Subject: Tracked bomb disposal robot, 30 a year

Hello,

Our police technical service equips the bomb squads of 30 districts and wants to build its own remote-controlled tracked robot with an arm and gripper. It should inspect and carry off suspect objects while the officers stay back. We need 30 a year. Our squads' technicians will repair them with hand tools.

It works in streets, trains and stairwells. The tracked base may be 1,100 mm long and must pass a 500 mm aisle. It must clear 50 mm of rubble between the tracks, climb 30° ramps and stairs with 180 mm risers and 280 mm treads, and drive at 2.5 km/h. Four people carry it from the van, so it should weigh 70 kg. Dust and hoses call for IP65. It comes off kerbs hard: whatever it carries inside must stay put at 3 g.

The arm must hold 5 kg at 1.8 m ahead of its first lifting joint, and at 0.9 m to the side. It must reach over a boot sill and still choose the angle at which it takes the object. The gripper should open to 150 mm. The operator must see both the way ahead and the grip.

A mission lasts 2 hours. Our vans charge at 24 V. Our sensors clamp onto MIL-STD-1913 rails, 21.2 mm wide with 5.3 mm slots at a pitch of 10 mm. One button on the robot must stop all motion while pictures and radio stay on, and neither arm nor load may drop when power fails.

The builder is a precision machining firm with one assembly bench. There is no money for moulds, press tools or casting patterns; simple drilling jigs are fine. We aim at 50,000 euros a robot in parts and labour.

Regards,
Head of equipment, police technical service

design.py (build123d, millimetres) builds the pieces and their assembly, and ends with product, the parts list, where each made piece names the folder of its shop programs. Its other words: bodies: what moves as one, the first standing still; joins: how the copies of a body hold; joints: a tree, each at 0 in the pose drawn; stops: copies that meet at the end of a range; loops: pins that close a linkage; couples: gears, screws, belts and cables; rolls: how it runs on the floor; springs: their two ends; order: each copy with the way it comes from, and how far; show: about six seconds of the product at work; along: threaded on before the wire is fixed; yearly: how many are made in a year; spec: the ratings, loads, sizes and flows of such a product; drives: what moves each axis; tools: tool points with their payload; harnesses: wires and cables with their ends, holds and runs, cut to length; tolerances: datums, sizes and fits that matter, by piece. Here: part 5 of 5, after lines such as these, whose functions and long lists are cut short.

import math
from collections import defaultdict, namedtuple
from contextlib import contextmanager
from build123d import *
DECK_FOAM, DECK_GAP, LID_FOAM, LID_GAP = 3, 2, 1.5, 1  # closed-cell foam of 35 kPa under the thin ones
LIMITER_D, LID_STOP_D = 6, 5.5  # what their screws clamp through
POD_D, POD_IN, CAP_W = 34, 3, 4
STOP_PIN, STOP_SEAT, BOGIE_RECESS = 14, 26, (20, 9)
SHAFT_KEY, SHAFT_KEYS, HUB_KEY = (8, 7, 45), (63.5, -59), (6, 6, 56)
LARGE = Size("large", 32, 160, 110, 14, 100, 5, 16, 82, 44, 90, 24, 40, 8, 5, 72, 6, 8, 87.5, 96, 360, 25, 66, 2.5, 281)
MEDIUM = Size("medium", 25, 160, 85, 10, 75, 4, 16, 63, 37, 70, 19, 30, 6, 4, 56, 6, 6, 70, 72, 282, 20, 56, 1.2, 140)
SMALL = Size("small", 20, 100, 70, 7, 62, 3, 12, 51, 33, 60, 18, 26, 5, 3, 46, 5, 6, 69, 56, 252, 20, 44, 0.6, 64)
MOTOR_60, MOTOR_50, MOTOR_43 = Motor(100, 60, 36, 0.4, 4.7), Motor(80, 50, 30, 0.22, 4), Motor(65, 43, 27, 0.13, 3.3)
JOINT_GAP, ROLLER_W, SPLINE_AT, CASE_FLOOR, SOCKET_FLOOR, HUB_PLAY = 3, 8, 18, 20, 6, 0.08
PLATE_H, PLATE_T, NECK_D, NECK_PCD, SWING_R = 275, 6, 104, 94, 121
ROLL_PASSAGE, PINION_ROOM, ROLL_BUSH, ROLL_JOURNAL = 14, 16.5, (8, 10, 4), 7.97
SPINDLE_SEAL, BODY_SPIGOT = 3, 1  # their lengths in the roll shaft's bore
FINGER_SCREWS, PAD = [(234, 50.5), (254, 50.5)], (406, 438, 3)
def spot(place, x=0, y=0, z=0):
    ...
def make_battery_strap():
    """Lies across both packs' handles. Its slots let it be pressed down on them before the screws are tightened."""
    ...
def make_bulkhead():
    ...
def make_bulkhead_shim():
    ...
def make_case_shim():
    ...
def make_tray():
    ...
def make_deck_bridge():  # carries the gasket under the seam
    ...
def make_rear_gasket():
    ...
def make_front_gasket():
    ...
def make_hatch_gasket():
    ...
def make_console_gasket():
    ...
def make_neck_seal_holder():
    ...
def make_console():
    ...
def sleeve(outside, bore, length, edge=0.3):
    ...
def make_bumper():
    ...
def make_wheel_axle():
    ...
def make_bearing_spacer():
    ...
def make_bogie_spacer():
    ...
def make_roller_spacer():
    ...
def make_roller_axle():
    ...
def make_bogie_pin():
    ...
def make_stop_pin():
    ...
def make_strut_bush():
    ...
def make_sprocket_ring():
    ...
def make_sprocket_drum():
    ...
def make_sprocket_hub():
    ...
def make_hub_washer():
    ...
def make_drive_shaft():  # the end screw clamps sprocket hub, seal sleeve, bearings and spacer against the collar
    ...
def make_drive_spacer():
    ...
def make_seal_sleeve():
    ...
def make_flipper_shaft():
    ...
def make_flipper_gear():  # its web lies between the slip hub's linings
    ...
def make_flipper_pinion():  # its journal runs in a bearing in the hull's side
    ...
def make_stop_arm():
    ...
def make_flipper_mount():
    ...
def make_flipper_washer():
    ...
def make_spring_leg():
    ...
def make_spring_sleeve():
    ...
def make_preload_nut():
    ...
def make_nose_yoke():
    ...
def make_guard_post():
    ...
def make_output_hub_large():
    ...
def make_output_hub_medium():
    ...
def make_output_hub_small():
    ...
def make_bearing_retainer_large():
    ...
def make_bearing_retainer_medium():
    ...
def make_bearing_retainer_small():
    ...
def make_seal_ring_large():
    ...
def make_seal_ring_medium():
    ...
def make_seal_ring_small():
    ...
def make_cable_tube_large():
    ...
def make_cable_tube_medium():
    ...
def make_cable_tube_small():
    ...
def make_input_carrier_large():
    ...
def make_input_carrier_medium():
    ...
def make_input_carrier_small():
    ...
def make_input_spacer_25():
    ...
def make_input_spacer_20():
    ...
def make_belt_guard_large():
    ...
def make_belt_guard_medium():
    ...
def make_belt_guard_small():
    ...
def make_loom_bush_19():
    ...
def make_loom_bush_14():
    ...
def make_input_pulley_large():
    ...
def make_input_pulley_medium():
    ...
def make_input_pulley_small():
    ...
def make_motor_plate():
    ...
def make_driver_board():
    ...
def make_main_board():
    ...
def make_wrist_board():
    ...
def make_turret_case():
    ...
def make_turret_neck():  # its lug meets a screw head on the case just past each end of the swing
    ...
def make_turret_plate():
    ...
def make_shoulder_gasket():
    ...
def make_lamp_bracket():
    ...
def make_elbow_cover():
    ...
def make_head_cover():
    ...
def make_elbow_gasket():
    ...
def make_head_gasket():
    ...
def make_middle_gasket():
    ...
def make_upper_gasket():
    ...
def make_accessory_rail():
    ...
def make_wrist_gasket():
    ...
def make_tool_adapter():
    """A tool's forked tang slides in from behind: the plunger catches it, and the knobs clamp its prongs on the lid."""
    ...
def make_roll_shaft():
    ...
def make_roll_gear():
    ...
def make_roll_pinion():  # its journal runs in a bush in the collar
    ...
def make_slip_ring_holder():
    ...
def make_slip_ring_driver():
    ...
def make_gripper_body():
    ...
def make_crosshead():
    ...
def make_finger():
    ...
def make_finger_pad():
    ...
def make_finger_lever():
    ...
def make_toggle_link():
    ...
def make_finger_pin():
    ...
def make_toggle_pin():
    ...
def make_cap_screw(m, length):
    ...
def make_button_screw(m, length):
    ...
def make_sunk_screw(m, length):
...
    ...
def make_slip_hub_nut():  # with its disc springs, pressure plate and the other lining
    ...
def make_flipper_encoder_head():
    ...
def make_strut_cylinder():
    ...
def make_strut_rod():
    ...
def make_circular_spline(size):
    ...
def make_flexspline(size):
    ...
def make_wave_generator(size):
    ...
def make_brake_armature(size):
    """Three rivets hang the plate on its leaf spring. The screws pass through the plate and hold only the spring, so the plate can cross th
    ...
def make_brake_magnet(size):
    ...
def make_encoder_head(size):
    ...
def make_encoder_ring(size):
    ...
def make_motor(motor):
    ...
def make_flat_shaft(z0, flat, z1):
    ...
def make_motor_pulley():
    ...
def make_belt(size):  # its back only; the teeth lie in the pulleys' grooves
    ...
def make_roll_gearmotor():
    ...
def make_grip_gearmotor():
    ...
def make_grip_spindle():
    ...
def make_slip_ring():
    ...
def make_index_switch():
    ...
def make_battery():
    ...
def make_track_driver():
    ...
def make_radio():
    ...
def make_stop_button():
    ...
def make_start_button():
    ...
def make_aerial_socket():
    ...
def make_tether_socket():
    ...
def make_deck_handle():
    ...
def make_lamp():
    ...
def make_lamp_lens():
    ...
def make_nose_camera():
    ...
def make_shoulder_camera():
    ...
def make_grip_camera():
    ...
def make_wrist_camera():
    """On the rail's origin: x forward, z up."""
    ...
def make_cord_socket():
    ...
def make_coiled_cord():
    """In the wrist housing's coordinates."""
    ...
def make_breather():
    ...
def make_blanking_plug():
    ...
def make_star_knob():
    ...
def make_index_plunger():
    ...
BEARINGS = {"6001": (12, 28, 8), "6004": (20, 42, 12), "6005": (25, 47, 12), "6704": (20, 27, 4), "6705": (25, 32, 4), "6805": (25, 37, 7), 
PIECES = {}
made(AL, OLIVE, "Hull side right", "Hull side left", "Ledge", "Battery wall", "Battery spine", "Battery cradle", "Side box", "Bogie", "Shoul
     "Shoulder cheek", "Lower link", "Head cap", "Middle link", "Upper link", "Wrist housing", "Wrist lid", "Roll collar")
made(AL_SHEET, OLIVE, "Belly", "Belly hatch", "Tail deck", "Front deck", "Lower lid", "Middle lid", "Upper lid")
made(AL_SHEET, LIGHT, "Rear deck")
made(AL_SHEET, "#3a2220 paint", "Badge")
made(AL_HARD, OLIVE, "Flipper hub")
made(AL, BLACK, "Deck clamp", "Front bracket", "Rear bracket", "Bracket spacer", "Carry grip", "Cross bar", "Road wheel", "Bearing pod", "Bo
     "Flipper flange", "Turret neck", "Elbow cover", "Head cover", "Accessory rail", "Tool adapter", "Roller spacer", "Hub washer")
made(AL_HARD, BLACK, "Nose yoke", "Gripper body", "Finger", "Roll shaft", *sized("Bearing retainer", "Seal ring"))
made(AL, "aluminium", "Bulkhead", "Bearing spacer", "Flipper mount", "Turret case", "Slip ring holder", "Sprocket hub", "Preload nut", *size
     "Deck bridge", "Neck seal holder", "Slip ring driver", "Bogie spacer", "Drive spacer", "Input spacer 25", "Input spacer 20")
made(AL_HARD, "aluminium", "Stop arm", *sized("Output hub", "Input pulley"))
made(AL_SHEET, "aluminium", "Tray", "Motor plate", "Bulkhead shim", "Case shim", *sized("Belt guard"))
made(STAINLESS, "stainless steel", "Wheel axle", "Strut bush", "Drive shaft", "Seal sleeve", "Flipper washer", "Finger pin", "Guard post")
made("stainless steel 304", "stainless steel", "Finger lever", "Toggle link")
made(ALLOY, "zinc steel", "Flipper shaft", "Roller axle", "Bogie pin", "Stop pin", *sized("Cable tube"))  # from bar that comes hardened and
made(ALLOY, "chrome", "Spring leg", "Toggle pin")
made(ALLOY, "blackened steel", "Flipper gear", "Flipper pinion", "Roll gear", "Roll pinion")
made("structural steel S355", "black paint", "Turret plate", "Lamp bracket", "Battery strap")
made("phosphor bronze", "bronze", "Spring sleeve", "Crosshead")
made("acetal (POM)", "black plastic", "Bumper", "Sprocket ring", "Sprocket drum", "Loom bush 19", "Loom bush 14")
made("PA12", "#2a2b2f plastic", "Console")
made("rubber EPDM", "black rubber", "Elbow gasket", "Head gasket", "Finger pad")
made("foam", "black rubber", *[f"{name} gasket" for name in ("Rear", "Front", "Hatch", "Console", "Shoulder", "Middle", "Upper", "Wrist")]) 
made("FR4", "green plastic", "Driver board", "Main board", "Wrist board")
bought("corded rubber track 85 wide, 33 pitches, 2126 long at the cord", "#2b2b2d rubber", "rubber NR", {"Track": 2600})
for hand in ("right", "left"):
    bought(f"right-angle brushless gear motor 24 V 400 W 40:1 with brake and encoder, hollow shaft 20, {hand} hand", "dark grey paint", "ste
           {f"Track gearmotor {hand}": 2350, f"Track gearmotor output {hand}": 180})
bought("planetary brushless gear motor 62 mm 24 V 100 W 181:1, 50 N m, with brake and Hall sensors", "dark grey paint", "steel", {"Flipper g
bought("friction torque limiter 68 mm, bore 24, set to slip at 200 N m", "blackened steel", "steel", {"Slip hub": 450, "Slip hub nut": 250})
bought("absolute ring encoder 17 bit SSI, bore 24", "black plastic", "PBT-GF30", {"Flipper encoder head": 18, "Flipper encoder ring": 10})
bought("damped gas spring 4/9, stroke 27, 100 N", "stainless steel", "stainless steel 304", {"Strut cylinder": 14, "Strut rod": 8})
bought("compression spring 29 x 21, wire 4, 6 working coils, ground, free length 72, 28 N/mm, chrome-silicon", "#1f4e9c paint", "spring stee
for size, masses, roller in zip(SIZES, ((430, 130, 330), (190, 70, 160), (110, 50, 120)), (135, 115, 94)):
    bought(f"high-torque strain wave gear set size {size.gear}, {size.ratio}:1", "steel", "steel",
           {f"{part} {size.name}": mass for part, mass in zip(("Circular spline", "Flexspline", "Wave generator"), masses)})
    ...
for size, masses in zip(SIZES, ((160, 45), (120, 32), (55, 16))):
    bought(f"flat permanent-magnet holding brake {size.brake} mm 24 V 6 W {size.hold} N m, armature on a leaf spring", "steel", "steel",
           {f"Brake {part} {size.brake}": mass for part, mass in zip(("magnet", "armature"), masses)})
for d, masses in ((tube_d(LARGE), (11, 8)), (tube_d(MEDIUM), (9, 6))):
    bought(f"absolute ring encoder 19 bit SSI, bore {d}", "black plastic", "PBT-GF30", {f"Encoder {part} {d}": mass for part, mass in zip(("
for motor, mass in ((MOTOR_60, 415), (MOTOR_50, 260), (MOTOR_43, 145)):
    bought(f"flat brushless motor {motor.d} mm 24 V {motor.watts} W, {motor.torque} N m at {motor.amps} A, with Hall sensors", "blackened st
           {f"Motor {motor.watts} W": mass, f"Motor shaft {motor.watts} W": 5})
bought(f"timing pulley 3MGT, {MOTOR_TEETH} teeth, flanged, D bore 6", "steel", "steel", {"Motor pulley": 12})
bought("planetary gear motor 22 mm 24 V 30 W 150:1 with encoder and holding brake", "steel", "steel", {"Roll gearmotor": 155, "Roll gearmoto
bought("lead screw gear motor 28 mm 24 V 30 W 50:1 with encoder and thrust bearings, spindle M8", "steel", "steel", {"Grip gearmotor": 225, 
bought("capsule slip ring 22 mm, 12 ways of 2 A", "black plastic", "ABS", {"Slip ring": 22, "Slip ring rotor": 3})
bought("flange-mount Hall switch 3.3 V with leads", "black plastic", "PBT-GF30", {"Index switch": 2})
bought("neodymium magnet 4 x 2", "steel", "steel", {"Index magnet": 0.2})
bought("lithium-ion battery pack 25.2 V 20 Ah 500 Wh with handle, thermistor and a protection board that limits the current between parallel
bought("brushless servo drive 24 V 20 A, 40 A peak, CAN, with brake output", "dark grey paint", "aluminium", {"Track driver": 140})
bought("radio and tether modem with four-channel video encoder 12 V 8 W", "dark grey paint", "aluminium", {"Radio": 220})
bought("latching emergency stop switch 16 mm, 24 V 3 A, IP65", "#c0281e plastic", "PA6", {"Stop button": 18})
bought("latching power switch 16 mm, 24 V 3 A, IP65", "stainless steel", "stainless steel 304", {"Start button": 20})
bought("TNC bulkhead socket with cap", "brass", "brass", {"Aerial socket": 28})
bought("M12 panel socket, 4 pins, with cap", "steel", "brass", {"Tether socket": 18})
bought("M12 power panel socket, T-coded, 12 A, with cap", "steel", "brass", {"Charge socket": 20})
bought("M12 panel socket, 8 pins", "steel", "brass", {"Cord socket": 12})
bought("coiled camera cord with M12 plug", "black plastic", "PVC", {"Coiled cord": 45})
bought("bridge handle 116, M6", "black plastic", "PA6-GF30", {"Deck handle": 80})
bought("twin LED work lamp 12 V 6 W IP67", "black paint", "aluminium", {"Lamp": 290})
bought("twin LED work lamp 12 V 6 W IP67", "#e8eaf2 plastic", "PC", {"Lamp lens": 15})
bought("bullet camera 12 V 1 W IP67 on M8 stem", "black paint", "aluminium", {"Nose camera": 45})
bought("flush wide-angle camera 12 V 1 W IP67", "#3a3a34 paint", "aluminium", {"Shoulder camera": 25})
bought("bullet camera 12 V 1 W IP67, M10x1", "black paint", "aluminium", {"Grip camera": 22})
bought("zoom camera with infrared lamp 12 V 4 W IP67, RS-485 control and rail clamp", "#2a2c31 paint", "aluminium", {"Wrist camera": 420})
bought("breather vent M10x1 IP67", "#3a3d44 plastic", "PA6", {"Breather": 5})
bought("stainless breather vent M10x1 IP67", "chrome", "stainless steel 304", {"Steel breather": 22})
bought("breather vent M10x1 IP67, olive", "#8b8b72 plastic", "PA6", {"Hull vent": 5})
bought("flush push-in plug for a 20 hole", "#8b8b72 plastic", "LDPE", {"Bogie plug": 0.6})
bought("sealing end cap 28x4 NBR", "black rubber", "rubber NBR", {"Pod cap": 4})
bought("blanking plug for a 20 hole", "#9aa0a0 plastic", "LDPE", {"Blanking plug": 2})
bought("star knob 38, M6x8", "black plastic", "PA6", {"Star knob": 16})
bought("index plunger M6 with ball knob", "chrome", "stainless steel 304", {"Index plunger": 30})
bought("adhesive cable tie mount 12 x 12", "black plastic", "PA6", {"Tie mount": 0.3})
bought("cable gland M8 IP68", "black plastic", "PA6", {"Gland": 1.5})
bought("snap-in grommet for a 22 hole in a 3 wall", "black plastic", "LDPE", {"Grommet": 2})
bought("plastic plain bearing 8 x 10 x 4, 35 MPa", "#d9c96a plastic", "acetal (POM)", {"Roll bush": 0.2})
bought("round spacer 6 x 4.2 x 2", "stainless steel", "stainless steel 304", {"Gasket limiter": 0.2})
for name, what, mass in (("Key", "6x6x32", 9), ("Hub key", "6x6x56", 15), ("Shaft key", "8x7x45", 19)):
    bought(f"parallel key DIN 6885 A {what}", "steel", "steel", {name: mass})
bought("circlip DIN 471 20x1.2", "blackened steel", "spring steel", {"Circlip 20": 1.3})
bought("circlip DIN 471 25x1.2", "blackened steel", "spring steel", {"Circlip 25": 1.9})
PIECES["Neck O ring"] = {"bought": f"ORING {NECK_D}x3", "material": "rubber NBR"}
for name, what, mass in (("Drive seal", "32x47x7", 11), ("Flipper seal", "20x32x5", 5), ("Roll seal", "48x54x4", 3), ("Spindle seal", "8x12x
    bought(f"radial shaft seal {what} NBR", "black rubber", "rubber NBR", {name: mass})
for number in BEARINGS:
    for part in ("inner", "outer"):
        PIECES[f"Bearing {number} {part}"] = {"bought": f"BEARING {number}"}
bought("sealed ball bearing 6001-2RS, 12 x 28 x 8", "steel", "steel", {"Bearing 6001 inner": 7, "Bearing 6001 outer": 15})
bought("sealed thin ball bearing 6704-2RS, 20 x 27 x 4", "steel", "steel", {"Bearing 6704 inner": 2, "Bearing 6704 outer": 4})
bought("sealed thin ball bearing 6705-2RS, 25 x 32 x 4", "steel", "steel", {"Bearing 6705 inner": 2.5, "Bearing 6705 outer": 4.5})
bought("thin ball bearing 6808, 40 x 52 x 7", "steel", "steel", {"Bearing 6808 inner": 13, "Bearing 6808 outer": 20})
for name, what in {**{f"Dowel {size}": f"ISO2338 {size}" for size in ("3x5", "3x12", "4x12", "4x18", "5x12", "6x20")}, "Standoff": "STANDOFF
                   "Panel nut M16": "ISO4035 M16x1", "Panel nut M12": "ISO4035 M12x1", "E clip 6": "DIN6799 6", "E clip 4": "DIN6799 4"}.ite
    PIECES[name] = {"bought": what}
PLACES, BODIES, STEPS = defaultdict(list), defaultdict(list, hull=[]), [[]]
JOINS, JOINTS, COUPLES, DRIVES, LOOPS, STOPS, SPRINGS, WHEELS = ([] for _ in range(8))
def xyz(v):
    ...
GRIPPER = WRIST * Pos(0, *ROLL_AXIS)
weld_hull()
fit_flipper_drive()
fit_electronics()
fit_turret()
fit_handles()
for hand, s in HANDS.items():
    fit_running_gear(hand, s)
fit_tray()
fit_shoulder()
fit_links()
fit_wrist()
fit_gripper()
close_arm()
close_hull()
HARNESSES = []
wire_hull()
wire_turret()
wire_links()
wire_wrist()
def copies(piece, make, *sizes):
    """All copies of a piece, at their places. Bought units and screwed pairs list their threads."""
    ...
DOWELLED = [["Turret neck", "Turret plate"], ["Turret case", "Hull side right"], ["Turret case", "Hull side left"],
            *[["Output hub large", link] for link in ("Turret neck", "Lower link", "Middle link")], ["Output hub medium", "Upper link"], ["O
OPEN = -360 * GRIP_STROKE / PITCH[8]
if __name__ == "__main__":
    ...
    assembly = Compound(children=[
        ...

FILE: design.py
        *copies("Turret neck", make_turret_neck),  # Turret neck
        *copies("Elbow cover", make_elbow_cover),  # Elbow cover
        *copies("Head cover", make_head_cover),  # Head cover
        *copies("Accessory rail", make_accessory_rail),  # Accessory rail
        *copies("Tool adapter", make_tool_adapter),  # Tool adapter
        *copies("Roller spacer", make_roller_spacer),  # Roller spacer
        *copies("Hub washer", make_hub_washer),  # Hub washer
        *copies("Nose yoke", make_nose_yoke),  # Nose yoke
        *copies("Gripper body", make_gripper_body),  # Gripper body
        *copies("Finger", make_finger),  # Finger
        *copies("Roll shaft", make_roll_shaft),  # Roll shaft
        *copies("Bearing retainer large", make_bearing_retainer_large),  # Bearing retainer large
        *copies("Bearing retainer medium", make_bearing_retainer_medium),  # Bearing retainer medium
        *copies("Bearing retainer small", make_bearing_retainer_small),  # Bearing retainer small
        *copies("Seal ring large", make_seal_ring_large),  # Seal ring large
        *copies("Seal ring medium", make_seal_ring_medium),  # Seal ring medium
        *copies("Seal ring small", make_seal_ring_small),  # Seal ring small
        *copies("Bulkhead", make_bulkhead),  # Bulkhead
        *copies("Bearing spacer", make_bearing_spacer),  # Bearing spacer
        *copies("Bogie spacer", make_bogie_spacer),  # Bogie spacer
        *copies("Drive spacer", make_drive_spacer),  # Drive spacer
        *copies("Input spacer 25", make_input_spacer_25),  # Input spacer 25
        *copies("Input spacer 20", make_input_spacer_20),  # Input spacer 20
        *copies("Stop arm", make_stop_arm),  # Stop arm
        *copies("Bulkhead shim", make_bulkhead_shim),  # Bulkhead shim
        *copies("Case shim", make_case_shim),  # Case shim
        *copies("Flipper mount", make_flipper_mount),  # Flipper mount
        *copies("Turret case", make_turret_case),  # Turret case
        *copies("Slip ring holder", make_slip_ring_holder),  # Slip ring holder
        *copies("Sprocket hub", make_sprocket_hub),  # Sprocket hub
        *copies("Preload nut", make_preload_nut),  # Preload nut
        *copies("Input carrier large", make_input_carrier_large),  # Input carrier large
        *copies("Input carrier medium", make_input_carrier_medium),  # Input carrier medium
        *copies("Input carrier small", make_input_carrier_small),  # Input carrier small
        *copies("Deck bridge", make_deck_bridge),  # Deck bridge
        *copies("Neck seal holder", make_neck_seal_holder),  # Neck seal holder
        *copies("Slip ring driver", make_slip_ring_driver),  # Slip ring driver
        *copies("Input pulley large", make_input_pulley_large),  # Input pulley large
        *copies("Input pulley medium", make_input_pulley_medium),  # Input pulley medium
        *copies("Input pulley small", make_input_pulley_small),  # Input pulley small
        *copies("Output hub large", make_output_hub_large),  # Output hub large
        *copies("Output hub medium", make_output_hub_medium),  # Output hub medium
        *copies("Output hub small", make_output_hub_small),  # Output hub small
        *copies("Cable tube large", make_cable_tube_large),  # Cable tube large
        *copies("Cable tube medium", make_cable_tube_medium),  # Cable tube medium
        *copies("Cable tube small", make_cable_tube_small),  # Cable tube small
        *copies("Tray", make_tray),  # Tray
        *copies("Belt guard large", make_belt_guard_large),  # Belt guard large
        *copies("Belt guard medium", make_belt_guard_medium),  # Belt guard medium
        *copies("Belt guard small", make_belt_guard_small),  # Belt guard small
        *copies("Guard post", make_guard_post),  # Guard post
        *copies("Loom bush 19", make_loom_bush_19),  # Loom bush 19
        *copies("Loom bush 14", make_loom_bush_14),  # Loom bush 14
        *copies("Motor plate", make_motor_plate),  # Motor plate
        *copies("Wheel axle", make_wheel_axle),  # Wheel axle
        *copies("Strut bush", make_strut_bush),  # Strut bush
        *copies("Drive shaft", make_drive_shaft),  # Drive shaft
        *copies("Seal sleeve", make_seal_sleeve),  # Seal sleeve
        *copies("Flipper washer", make_flipper_washer),  # Flipper washer
        *copies("Finger pin", make_finger_pin),  # Finger pin
        *copies("Finger lever", make_finger_lever),  # Finger lever
        *copies("Toggle link", make_toggle_link),  # Toggle link
        *copies("Flipper shaft", make_flipper_shaft),  # Flipper shaft
        *copies("Roller axle", make_roller_axle),  # Roller axle
        *copies("Bogie pin", make_bogie_pin),  # Bogie pin
        *copies("Stop pin", make_stop_pin),  # Stop pin
        *copies("Spring leg", make_spring_leg),  # Spring leg
        *copies("Toggle pin", make_toggle_pin),  # Toggle pin
        *copies("Flipper gear", make_flipper_gear),  # Flipper gear
        *copies("Flipper pinion", make_flipper_pinion),  # Flipper pinion
        *copies("Roll gear", make_roll_gear),  # Roll gear
        *copies("Roll pinion", make_roll_pinion),  # Roll pinion
        *copies("Turret plate", make_turret_plate),  # Turret plate
        *copies("Lamp bracket", make_lamp_bracket),  # Lamp bracket
        *copies("Battery strap", make_battery_strap),  # Battery strap
        *copies("Spring sleeve", make_spring_sleeve),  # Spring sleeve
        *copies("Crosshead", make_crosshead),  # Crosshead
        *copies("Bumper", make_bumper),  # Bumper
        *copies("Sprocket ring", make_sprocket_ring),  # Sprocket ring
        *copies("Sprocket drum", make_sprocket_drum),  # Sprocket drum
        *copies("Console", make_console),  # Console
        *copies("Elbow gasket", make_elbow_gasket),  # Elbow gasket
        *copies("Head gasket", make_head_gasket),  # Head gasket
        *copies("Finger pad", make_finger_pad),  # Finger pad
        *copies("Rear gasket", make_rear_gasket),  # Rear gasket
        *copies("Front gasket", make_front_gasket),  # Front gasket
        *copies("Hatch gasket", make_hatch_gasket),  # Hatch gasket
        *copies("Console gasket", make_console_gasket),  # Console gasket
        *copies("Shoulder gasket", make_shoulder_gasket),  # Shoulder gasket
        *copies("Middle gasket", make_middle_gasket),  # Middle gasket
        *copies("Upper gasket", make_upper_gasket),  # Upper gasket
        *copies("Wrist gasket", make_wrist_gasket),  # Wrist gasket
        *copies("Driver board", make_driver_board),  # Driver board
        *copies("Main board", make_main_board),  # Main board
        *copies("Wrist board", make_wrist_board),  # Wrist board
        *copies("Track", make_track),  # Track
        *copies("Track gearmotor right", make_track_gearmotor, 1),  # Track gearmotor right
        *copies("Track gearmotor output right", make_track_gearmotor_output),  # Track gearmotor output right
        *copies("Track gearmotor left", make_track_gearmotor, -1),  # Track gearmotor left
        *copies("Track gearmotor output left", make_track_gearmotor_output),  # Track gearmotor output left
        *copies("Flipper gearmotor", make_flipper_gearmotor),  # Flipper gearmotor
        *copies("Flipper gearmotor shaft", make_flipper_gearmotor_shaft),  # Flipper gearmotor shaft
        *copies("Slip hub", make_slip_hub),  # Slip hub
        *copies("Slip hub nut", make_slip_hub_nut),  # Slip hub nut
        *copies("Flipper encoder head", make_flipper_encoder_head),  # Flipper encoder head
        *copies("Flipper encoder ring", make_annulus, 34, 24.06, 0.5, 4.5),  # Flipper encoder ring
        *copies("Strut cylinder", make_strut_cylinder),  # Strut cylinder
        *copies("Strut rod", make_strut_rod),  # Strut rod
        *copies("Track spring", make_track_spring),  # Track spring
        *copies("Circular spline large", make_circular_spline, LARGE),  # Circular spline large
        *copies("Flexspline large", make_flexspline, LARGE),  # Flexspline large
        *copies("Wave generator large", make_wave_generator, LARGE),  # Wave generator large
        *copies("Roller bearing large inner", make_inner_ring, LARGE.bore, LARGE.bore + 16, ROLLER_W),  # Roller bearing large inner
        *copies("Roller bearing large outer", make_outer_ring, LARGE.bore, LARGE.bore + 16, ROLLER_W),  # Roller bearing large outer
        *copies("O ring large", make_o_ring, LARGE.bore + 5),  # O ring large
        *copies("Circular spline medium", make_circular_spline, MEDIUM),  # Circular spline medium
        *copies("Flexspline medium", make_flexspline, MEDIUM),  # Flexspline medium
        *copies("Wave generator medium", make_wave_generator, MEDIUM),  # Wave generator medium
        *copies("Roller bearing medium inner", make_inner_ring, MEDIUM.bore, MEDIUM.bore + 16, ROLLER_W),  # Roller bearing medium inner
        *copies("Roller bearing medium outer", make_outer_ring, MEDIUM.bore, MEDIUM.bore + 16, ROLLER_W),  # Roller bearing medium outer
        *copies("O ring medium", make_o_ring, MEDIUM.bore + 5),  # O ring medium
        *copies("Circular spline small", make_circular_spline, SMALL),  # Circular spline small
        *copies("Flexspline small", make_flexspline, SMALL),  # Flexspline small
        *copies("Wave generator small", make_wave_generator, SMALL),  # Wave generator small
        *copies("Roller bearing small inner", make_inner_ring, SMALL.bore, SMALL.bore + 16, ROLLER_W),  # Roller bearing small inner

        *copies("Roller bearing small outer", make_outer_ring, SMALL.bore, SMALL.bore + 16, ROLLER_W),  # Roller bearing small outer
        *copies("O ring small", make_o_ring, SMALL.bore + 5),  # O ring small
        *copies("Motor 100 W", make_motor, MOTOR_60),  # Motor 100 W
        *copies("Motor shaft 100 W", make_flat_shaft, -9, 3.4, 14.2),  # Motor shaft 100 W
        *copies("Motor 80 W", make_motor, MOTOR_50),  # Motor 80 W
        *copies("Motor shaft 80 W", make_flat_shaft, -9, 3.4, 14.2),  # Motor shaft 80 W
        *copies("Motor 65 W", make_motor, MOTOR_43),  # Motor 65 W
        *copies("Motor shaft 65 W", make_flat_shaft, -9, 3.4, 14.2),  # Motor shaft 65 W
        *copies("Motor pulley", make_motor_pulley),  # Motor pulley
        *copies("Belt large", make_belt, LARGE),  # Belt large
        *copies("Belt medium", make_belt, MEDIUM),  # Belt medium
        *copies("Belt small", make_belt, SMALL),  # Belt small
        *copies("Brake magnet 56", make_brake_magnet, MEDIUM),  # Brake magnet 56
        *copies("Brake armature 56", make_brake_armature, MEDIUM),  # Brake armature 56
        *copies("Brake magnet 66", make_brake_magnet, LARGE),  # Brake magnet 66
        *copies("Brake armature 66", make_brake_armature, LARGE),  # Brake armature 66
        *copies("Brake magnet 44", make_brake_magnet, SMALL),  # Brake magnet 44
        *copies("Brake armature 44", make_brake_armature, SMALL),  # Brake armature 44
        *copies("Encoder head 19", make_encoder_head, LARGE),  # Encoder head 19
        *copies("Encoder ring 19", make_encoder_ring, LARGE),  # Encoder ring 19
        *copies("Encoder head 14", make_encoder_head, MEDIUM),  # Encoder head 14
        *copies("Encoder ring 14", make_encoder_ring, MEDIUM),  # Encoder ring 14
        *copies("Roll gearmotor", make_roll_gearmotor),  # Roll gearmotor
        *copies("Roll gearmotor shaft", make_flat_shaft, 128, 146, 159),  # Roll gearmotor shaft
        *copies("Grip gearmotor", make_grip_gearmotor),  # Grip gearmotor
        *copies("Grip spindle", make_grip_spindle),  # Grip spindle
        *copies("Slip ring", make_slip_ring),  # Slip ring
        *copies("Slip ring rotor", make_annulus, 8, 0, -7, 13),  # Slip ring rotor
        *copies("Index switch", make_index_switch),  # Index switch
        *copies("Index magnet", make_annulus, 4, 0, 0, 2),  # Index magnet
        *copies("Battery", make_battery),  # Battery
        *copies("Track driver", make_track_driver),  # Track driver
        *copies("Radio", make_radio),  # Radio
        *copies("Stop button", make_stop_button),  # Stop button
        *copies("Start button", make_start_button),  # Start button
        *copies("Aerial socket", make_aerial_socket),  # Aerial socket
        *copies("Tether socket", make_tether_socket),  # Tether socket
        *copies("Charge socket", make_tether_socket),  # Charge socket
        *copies("Cord socket", make_cord_socket),  # Cord socket
        *copies("Coiled cord", make_coiled_cord),  # Coiled cord
        *copies("Deck handle", make_deck_handle),  # Deck handle
        *copies("Lamp", make_lamp),  # Lamp
        *copies("Lamp lens", make_lamp_lens),  # Lamp lens
        *copies("Nose camera", make_nose_camera),  # Nose camera
        *copies("Shoulder camera", make_shoulder_camera),  # Shoulder camera
        *copies("Grip camera", make_grip_camera),  # Grip camera
        *copies("Wrist camera", make_wrist_camera),  # Wrist camera
        *copies("Breather", make_breather),  # Breather
        *copies("Steel breather", make_breather),  # Steel breather
        *copies("Hull vent", make_breather),  # Hull vent
        *copies("Bogie plug", make_cup, BOGIE_RECESS[0] + 0.06, 4),  # Bogie plug
        *copies("Pod cap", make_cup, 28.2, CAP_W),  # Pod cap
        *copies("Blanking plug", make_blanking_plug),  # Blanking plug
        *copies("Star knob", make_star_knob),  # Star knob
        *copies("Index plunger", make_index_plunger),  # Index plunger
        *copies("Tie mount", make_tie_mount),  # Tie mount
        *copies("Gland", make_gland),  # Gland
        *copies("Grommet", make_grommet),  # Grommet
        *copies("Gasket limiter", make_annulus, LIMITER_D, 4.2, 0, DECK_GAP),  # Gasket limiter
        *copies("Key", make_key, 6, 6, 32),  # Key
        *copies("Hub key", make_key, *HUB_KEY),  # Hub key
        *copies("Shaft key", make_key, *SHAFT_KEY),  # Shaft key
        *copies("Circlip 20", make_clip, 19, 25, 1.2, 3),  # Circlip 20
        *copies("Circlip 25", make_clip, 24, 30.4, 1.2, 3),  # Circlip 25
        *copies("Neck O ring", make_o_ring, NECK_D, 3),  # Neck O ring
        *copies("Drive seal", make_annulus, 47.2, 31.8, 0, 7),  # Drive seal
        *copies("Flipper seal", make_annulus, 32.2, 19.8, 0, 5),  # Flipper seal
        *copies("Roll seal", make_annulus, 54.2, 47.8, 0, 4),  # Roll seal
        *copies("Spindle seal", make_annulus, 12.2, 7.8, 0, SPINDLE_SEAL),  # Spindle seal
        *copies("Roll bush", sleeve, ROLL_BUSH[1] + 0.05, ROLL_BUSH[0], ROLL_BUSH[2]),  # Roll bush
        *copies("Bearing 6001 inner", make_inner_ring, *BEARINGS["6001"]),  # Bearing 6001 inner
        *copies("Bearing 6001 outer", make_outer_ring, *BEARINGS["6001"]),  # Bearing 6001 outer
        *copies("Bearing 6004 inner", make_inner_ring, *BEARINGS["6004"]),  # Bearing 6004 inner
        *copies("Bearing 6004 outer", make_outer_ring, *BEARINGS["6004"]),  # Bearing 6004 outer
        *copies("Bearing 6005 inner", make_inner_ring, *BEARINGS["6005"]),  # Bearing 6005 inner
        *copies("Bearing 6005 outer", make_outer_ring, *BEARINGS["6005"]),  # Bearing 6005 outer
        *copies("Bearing 6704 inner", make_inner_ring, *BEARINGS["6704"]),  # Bearing 6704 inner
        *copies("Bearing 6704 outer", make_outer_ring, *BEARINGS["6704"]),  # Bearing 6704 outer
        *copies("Bearing 6705 inner", make_inner_ring, *BEARINGS["6705"]),  # Bearing 6705 inner
        *copies("Bearing 6705 outer", make_outer_ring, *BEARINGS["6705"]),  # Bearing 6705 outer
        *copies("Bearing 6805 inner", make_inner_ring, *BEARINGS["6805"]),  # Bearing 6805 inner
        *copies("Bearing 6805 outer", make_outer_ring, *BEARINGS["6805"]),  # Bearing 6805 outer
        *copies("Bearing 6808 inner", make_inner_ring, *BEARINGS["6808"]),  # Bearing 6808 inner
        *copies("Bearing 6808 outer", make_outer_ring, *BEARINGS["6808"]),  # Bearing 6808 outer
        *copies("Dowel 5x12", make_dowel, 5, 12),  # Dowel 5x12
        *copies("Dowel 6x20", make_dowel, 6, 20),  # Dowel 6x20
        *copies("Dowel 4x18", make_dowel, 4, 18),  # Dowel 4x18
        *copies("Dowel 4x12", make_dowel, 4, 12),  # Dowel 4x12
        *copies("Dowel 3x12", make_dowel, 3, 12),  # Dowel 3x12
        *copies("Dowel 3x5", make_dowel, 3, 5),  # Dowel 3x5
        *copies("Diamond pin 5", make_diamond_pin, 5),  # Diamond pin 5
        *copies("Diamond pin 4", make_diamond_pin, 4),  # Diamond pin 4
        *copies("Diamond pin 3", make_diamond_pin, 3),  # Diamond pin 3
        *copies("Standoff", make_annulus, 4.2, 3, 0, 10),  # Standoff
        *copies("Nut M8", make_nut, 8, 13, 6.8),  # Nut M8
        *copies("Panel nut M16", make_nut, 16, 24, 8),  # Panel nut M16
        *copies("Panel nut M12", make_nut, 12, 18, 6),  # Panel nut M12
        *copies("E clip 6", make_clip, 6, 12, 0.7, 5.2),  # E clip 6
        *copies("E clip 4", make_clip, 4, 9, 0.7, 3.4),  # E clip 4
        *copies("Button screw M3x16", make_button_screw, 3, 16),  # Button screw M3x16
        *copies("Button screw M3x4", make_button_screw, 3, 4),  # Button screw M3x4
        *copies("Button screw M3x6", make_button_screw, 3, 6),  # Button screw M3x6
        *copies("Button screw M3x8", make_button_screw, 3, 8),  # Button screw M3x8
        *copies("Button screw M4x10", make_button_screw, 4, 10),  # Button screw M4x10
        *copies("Button screw M4x16", make_button_screw, 4, 16),  # Button screw M4x16
        *copies("Button screw M4x20", make_button_screw, 4, 20),  # Button screw M4x20
        *copies("Button screw M4x35", make_button_screw, 4, 35),  # Button screw M4x35
        *copies("Button screw M4x6", make_button_screw, 4, 6),  # Button screw M4x6
        *copies("Button screw M4x8", make_button_screw, 4, 8),  # Button screw M4x8
        *copies("Button screw M5x12", make_button_screw, 5, 12),  # Button screw M5x12
        *copies("Button screw M5x16", make_button_screw, 5, 16),  # Button screw M5x16
        *copies("Button screw M5x8", make_button_screw, 5, 8),  # Button screw M5x8
        *copies("Button screw M6x12", make_button_screw, 6, 12),  # Button screw M6x12
        *copies("Button screw M6x20", make_button_screw, 6, 20),  # Button screw M6x20
        *copies("Button screw M8x20", make_button_screw, 8, 20),  # Button screw M8x20
        *copies("Button screw M8x25", make_button_screw, 8, 25),  # Button screw M8x25
        *copies("Cap screw M10x10", make_cap_screw, 10, 10),  # Cap screw M10x10
        *copies("Cap screw M10x20", make_cap_screw, 10, 20),  # Cap screw M10x20
        *copies("Cap screw M3x12", make_cap_screw, 3, 12),  # Cap screw M3x12
        *copies("Cap screw M3x16", make_cap_screw, 3, 16),  # Cap screw M3x16
        *copies("Cap screw M3x6", make_cap_screw, 3, 6),  # Cap screw M3x6
        *copies("Cap screw M4x16", make_cap_screw, 4, 16),  # Cap screw M4x16
        *copies("Cap screw M4x20", make_cap_screw, 4, 20),  # Cap screw M4x20
        *copies("Cap screw M4x25", make_cap_screw, 4, 25),  # Cap screw M4x25
        *copies("Cap screw M5x12", make_cap_screw, 5, 12),  # Cap screw M5x12
        *copies("Cap screw M5x16", make_cap_screw, 5, 16),  # Cap screw M5x16
        *copies("Cap screw M5x25", make_cap_screw, 5, 25),  # Cap screw M5x25
        *copies("Cap screw M6x12", make_cap_screw, 6, 12),  # Cap screw M6x12
        *copies("Cap screw M6x16", make_cap_screw, 6, 16),  # Cap screw M6x16
        *copies("Cap screw M6x20", make_cap_screw, 6, 20),  # Cap screw M6x20
        *copies("Cap screw M6x25", make_cap_screw, 6, 25),  # Cap screw M6x25
        *copies("Cap screw M8x16", make_cap_screw, 8, 16),  # Cap screw M8x16
        *copies("Flange screw M6x12", make_flange_screw, 6, 12),  # Flange screw M6x12
        *copies("Flange screw M6x40", make_flange_screw, 6, 40),  # Flange screw M6x40
        *copies("Flange screw M8x12", make_flange_screw, 8, 12),  # Flange screw M8x12
        *copies("Flange screw M8x30", make_flange_screw, 8, 30),  # Flange screw M8x30
        *copies("Flange screw M8x50", make_flange_screw, 8, 50),  # Flange screw M8x50
        *copies("Set screw M3x4", make_set_screw, 3, 4),  # Set screw M3x4
        *copies("Set screw M5x8", make_set_screw, 5, 8),  # Set screw M5x8
        *copies("Sunk screw M3x10", make_sunk_screw, 3, 10),  # Sunk screw M3x10
        *copies("Sunk screw M3x12", make_sunk_screw, 3, 12),  # Sunk screw M3x12
        *copies("Sunk screw M3x16", make_sunk_screw, 3, 16),  # Sunk screw M3x16
        *copies("Sunk screw M3x8", make_sunk_screw, 3, 8),  # Sunk screw M3x8
        *copies("Sunk screw M4x10", make_sunk_screw, 4, 10),  # Sunk screw M4x10
        *copies("Sunk screw M4x12", make_sunk_screw, 4, 12),  # Sunk screw M4x12
        *copies("Sunk screw M4x14", make_sunk_screw, 4, 14),  # Sunk screw M4x14
        *copies("Sunk screw M4x16", make_sunk_screw, 4, 16),  # Sunk screw M4x16
        *copies("Sunk screw M5x16", make_sunk_screw, 5, 16),  # Sunk screw M5x16
        *copies("Sunk screw M6x14", make_sunk_screw, 6, 14),  # Sunk screw M6x14
        *copies("Sunk screw M6x20", make_sunk_screw, 6, 20),  # Sunk screw M6x20
    ])

product = {
    "name": "Tracked bomb disposal robot",
    "yearly": 30,
    "pieces": PIECES,
    "bodies": BODIES,
    "joins": JOINS,
    "joints": JOINTS,
    "stops": STOPS,
    "loops": LOOPS,
    "couples": COUPLES,
    "springs": SPRINGS,
    "rolls": {"along": [0, -1, 0], "wheels": WHEELS, "driven_by": "right track"},
    "drives": DRIVES,
    # Stretched level with this payload, the shoulder carries 265 N m and the first elbow 173, of 281 each, the second elbow 88 of 120, and the wrist 26 of 35.
    # The narrow base can't carry that reach all round. From the joint and flipper encoders and the tilt sensor the controller keeps the centre of mass
    # 50 inside what stands on the ground: with the payload that allows 1 m sideways, and the flipper rises only with the arm drawn back.
    "tools": [{"on": "Gripper body-1", "at": xyz(spot(GRIPPER, sum(PAD[:2]) / 2)), "payload_kg": 5}],
    "harnesses": HARNESSES,
    "tolerances": {"together": DOWELLED},
    "order": STEPS[0],
    "show": [
        {"move": {"right track": -360, "left track": -360, "turret": 25}, "seconds": 1},
        {"move": {"shoulder": -50, "first elbow": 45, "second elbow": -115, "wrist pitch": 50, "wrist roll": 90, "grip": OPEN}, "seconds": 2},
        {"move": {"grip": OPEN / 4}, "seconds": 0.5},
        {"move": {"shoulder": 0, "first elbow": 0, "second elbow": 0, "wrist pitch": 0, "turret": -40}, "seconds": 2},
        {"move": {"turret": 0, "wrist roll": 0, "grip": 0, "right track": 0, "left track": 0}, "seconds": 1},
    ],
    "spec": {"grams": 70000, "volts": 24, "ip": 65, "run_hours": 2},
}
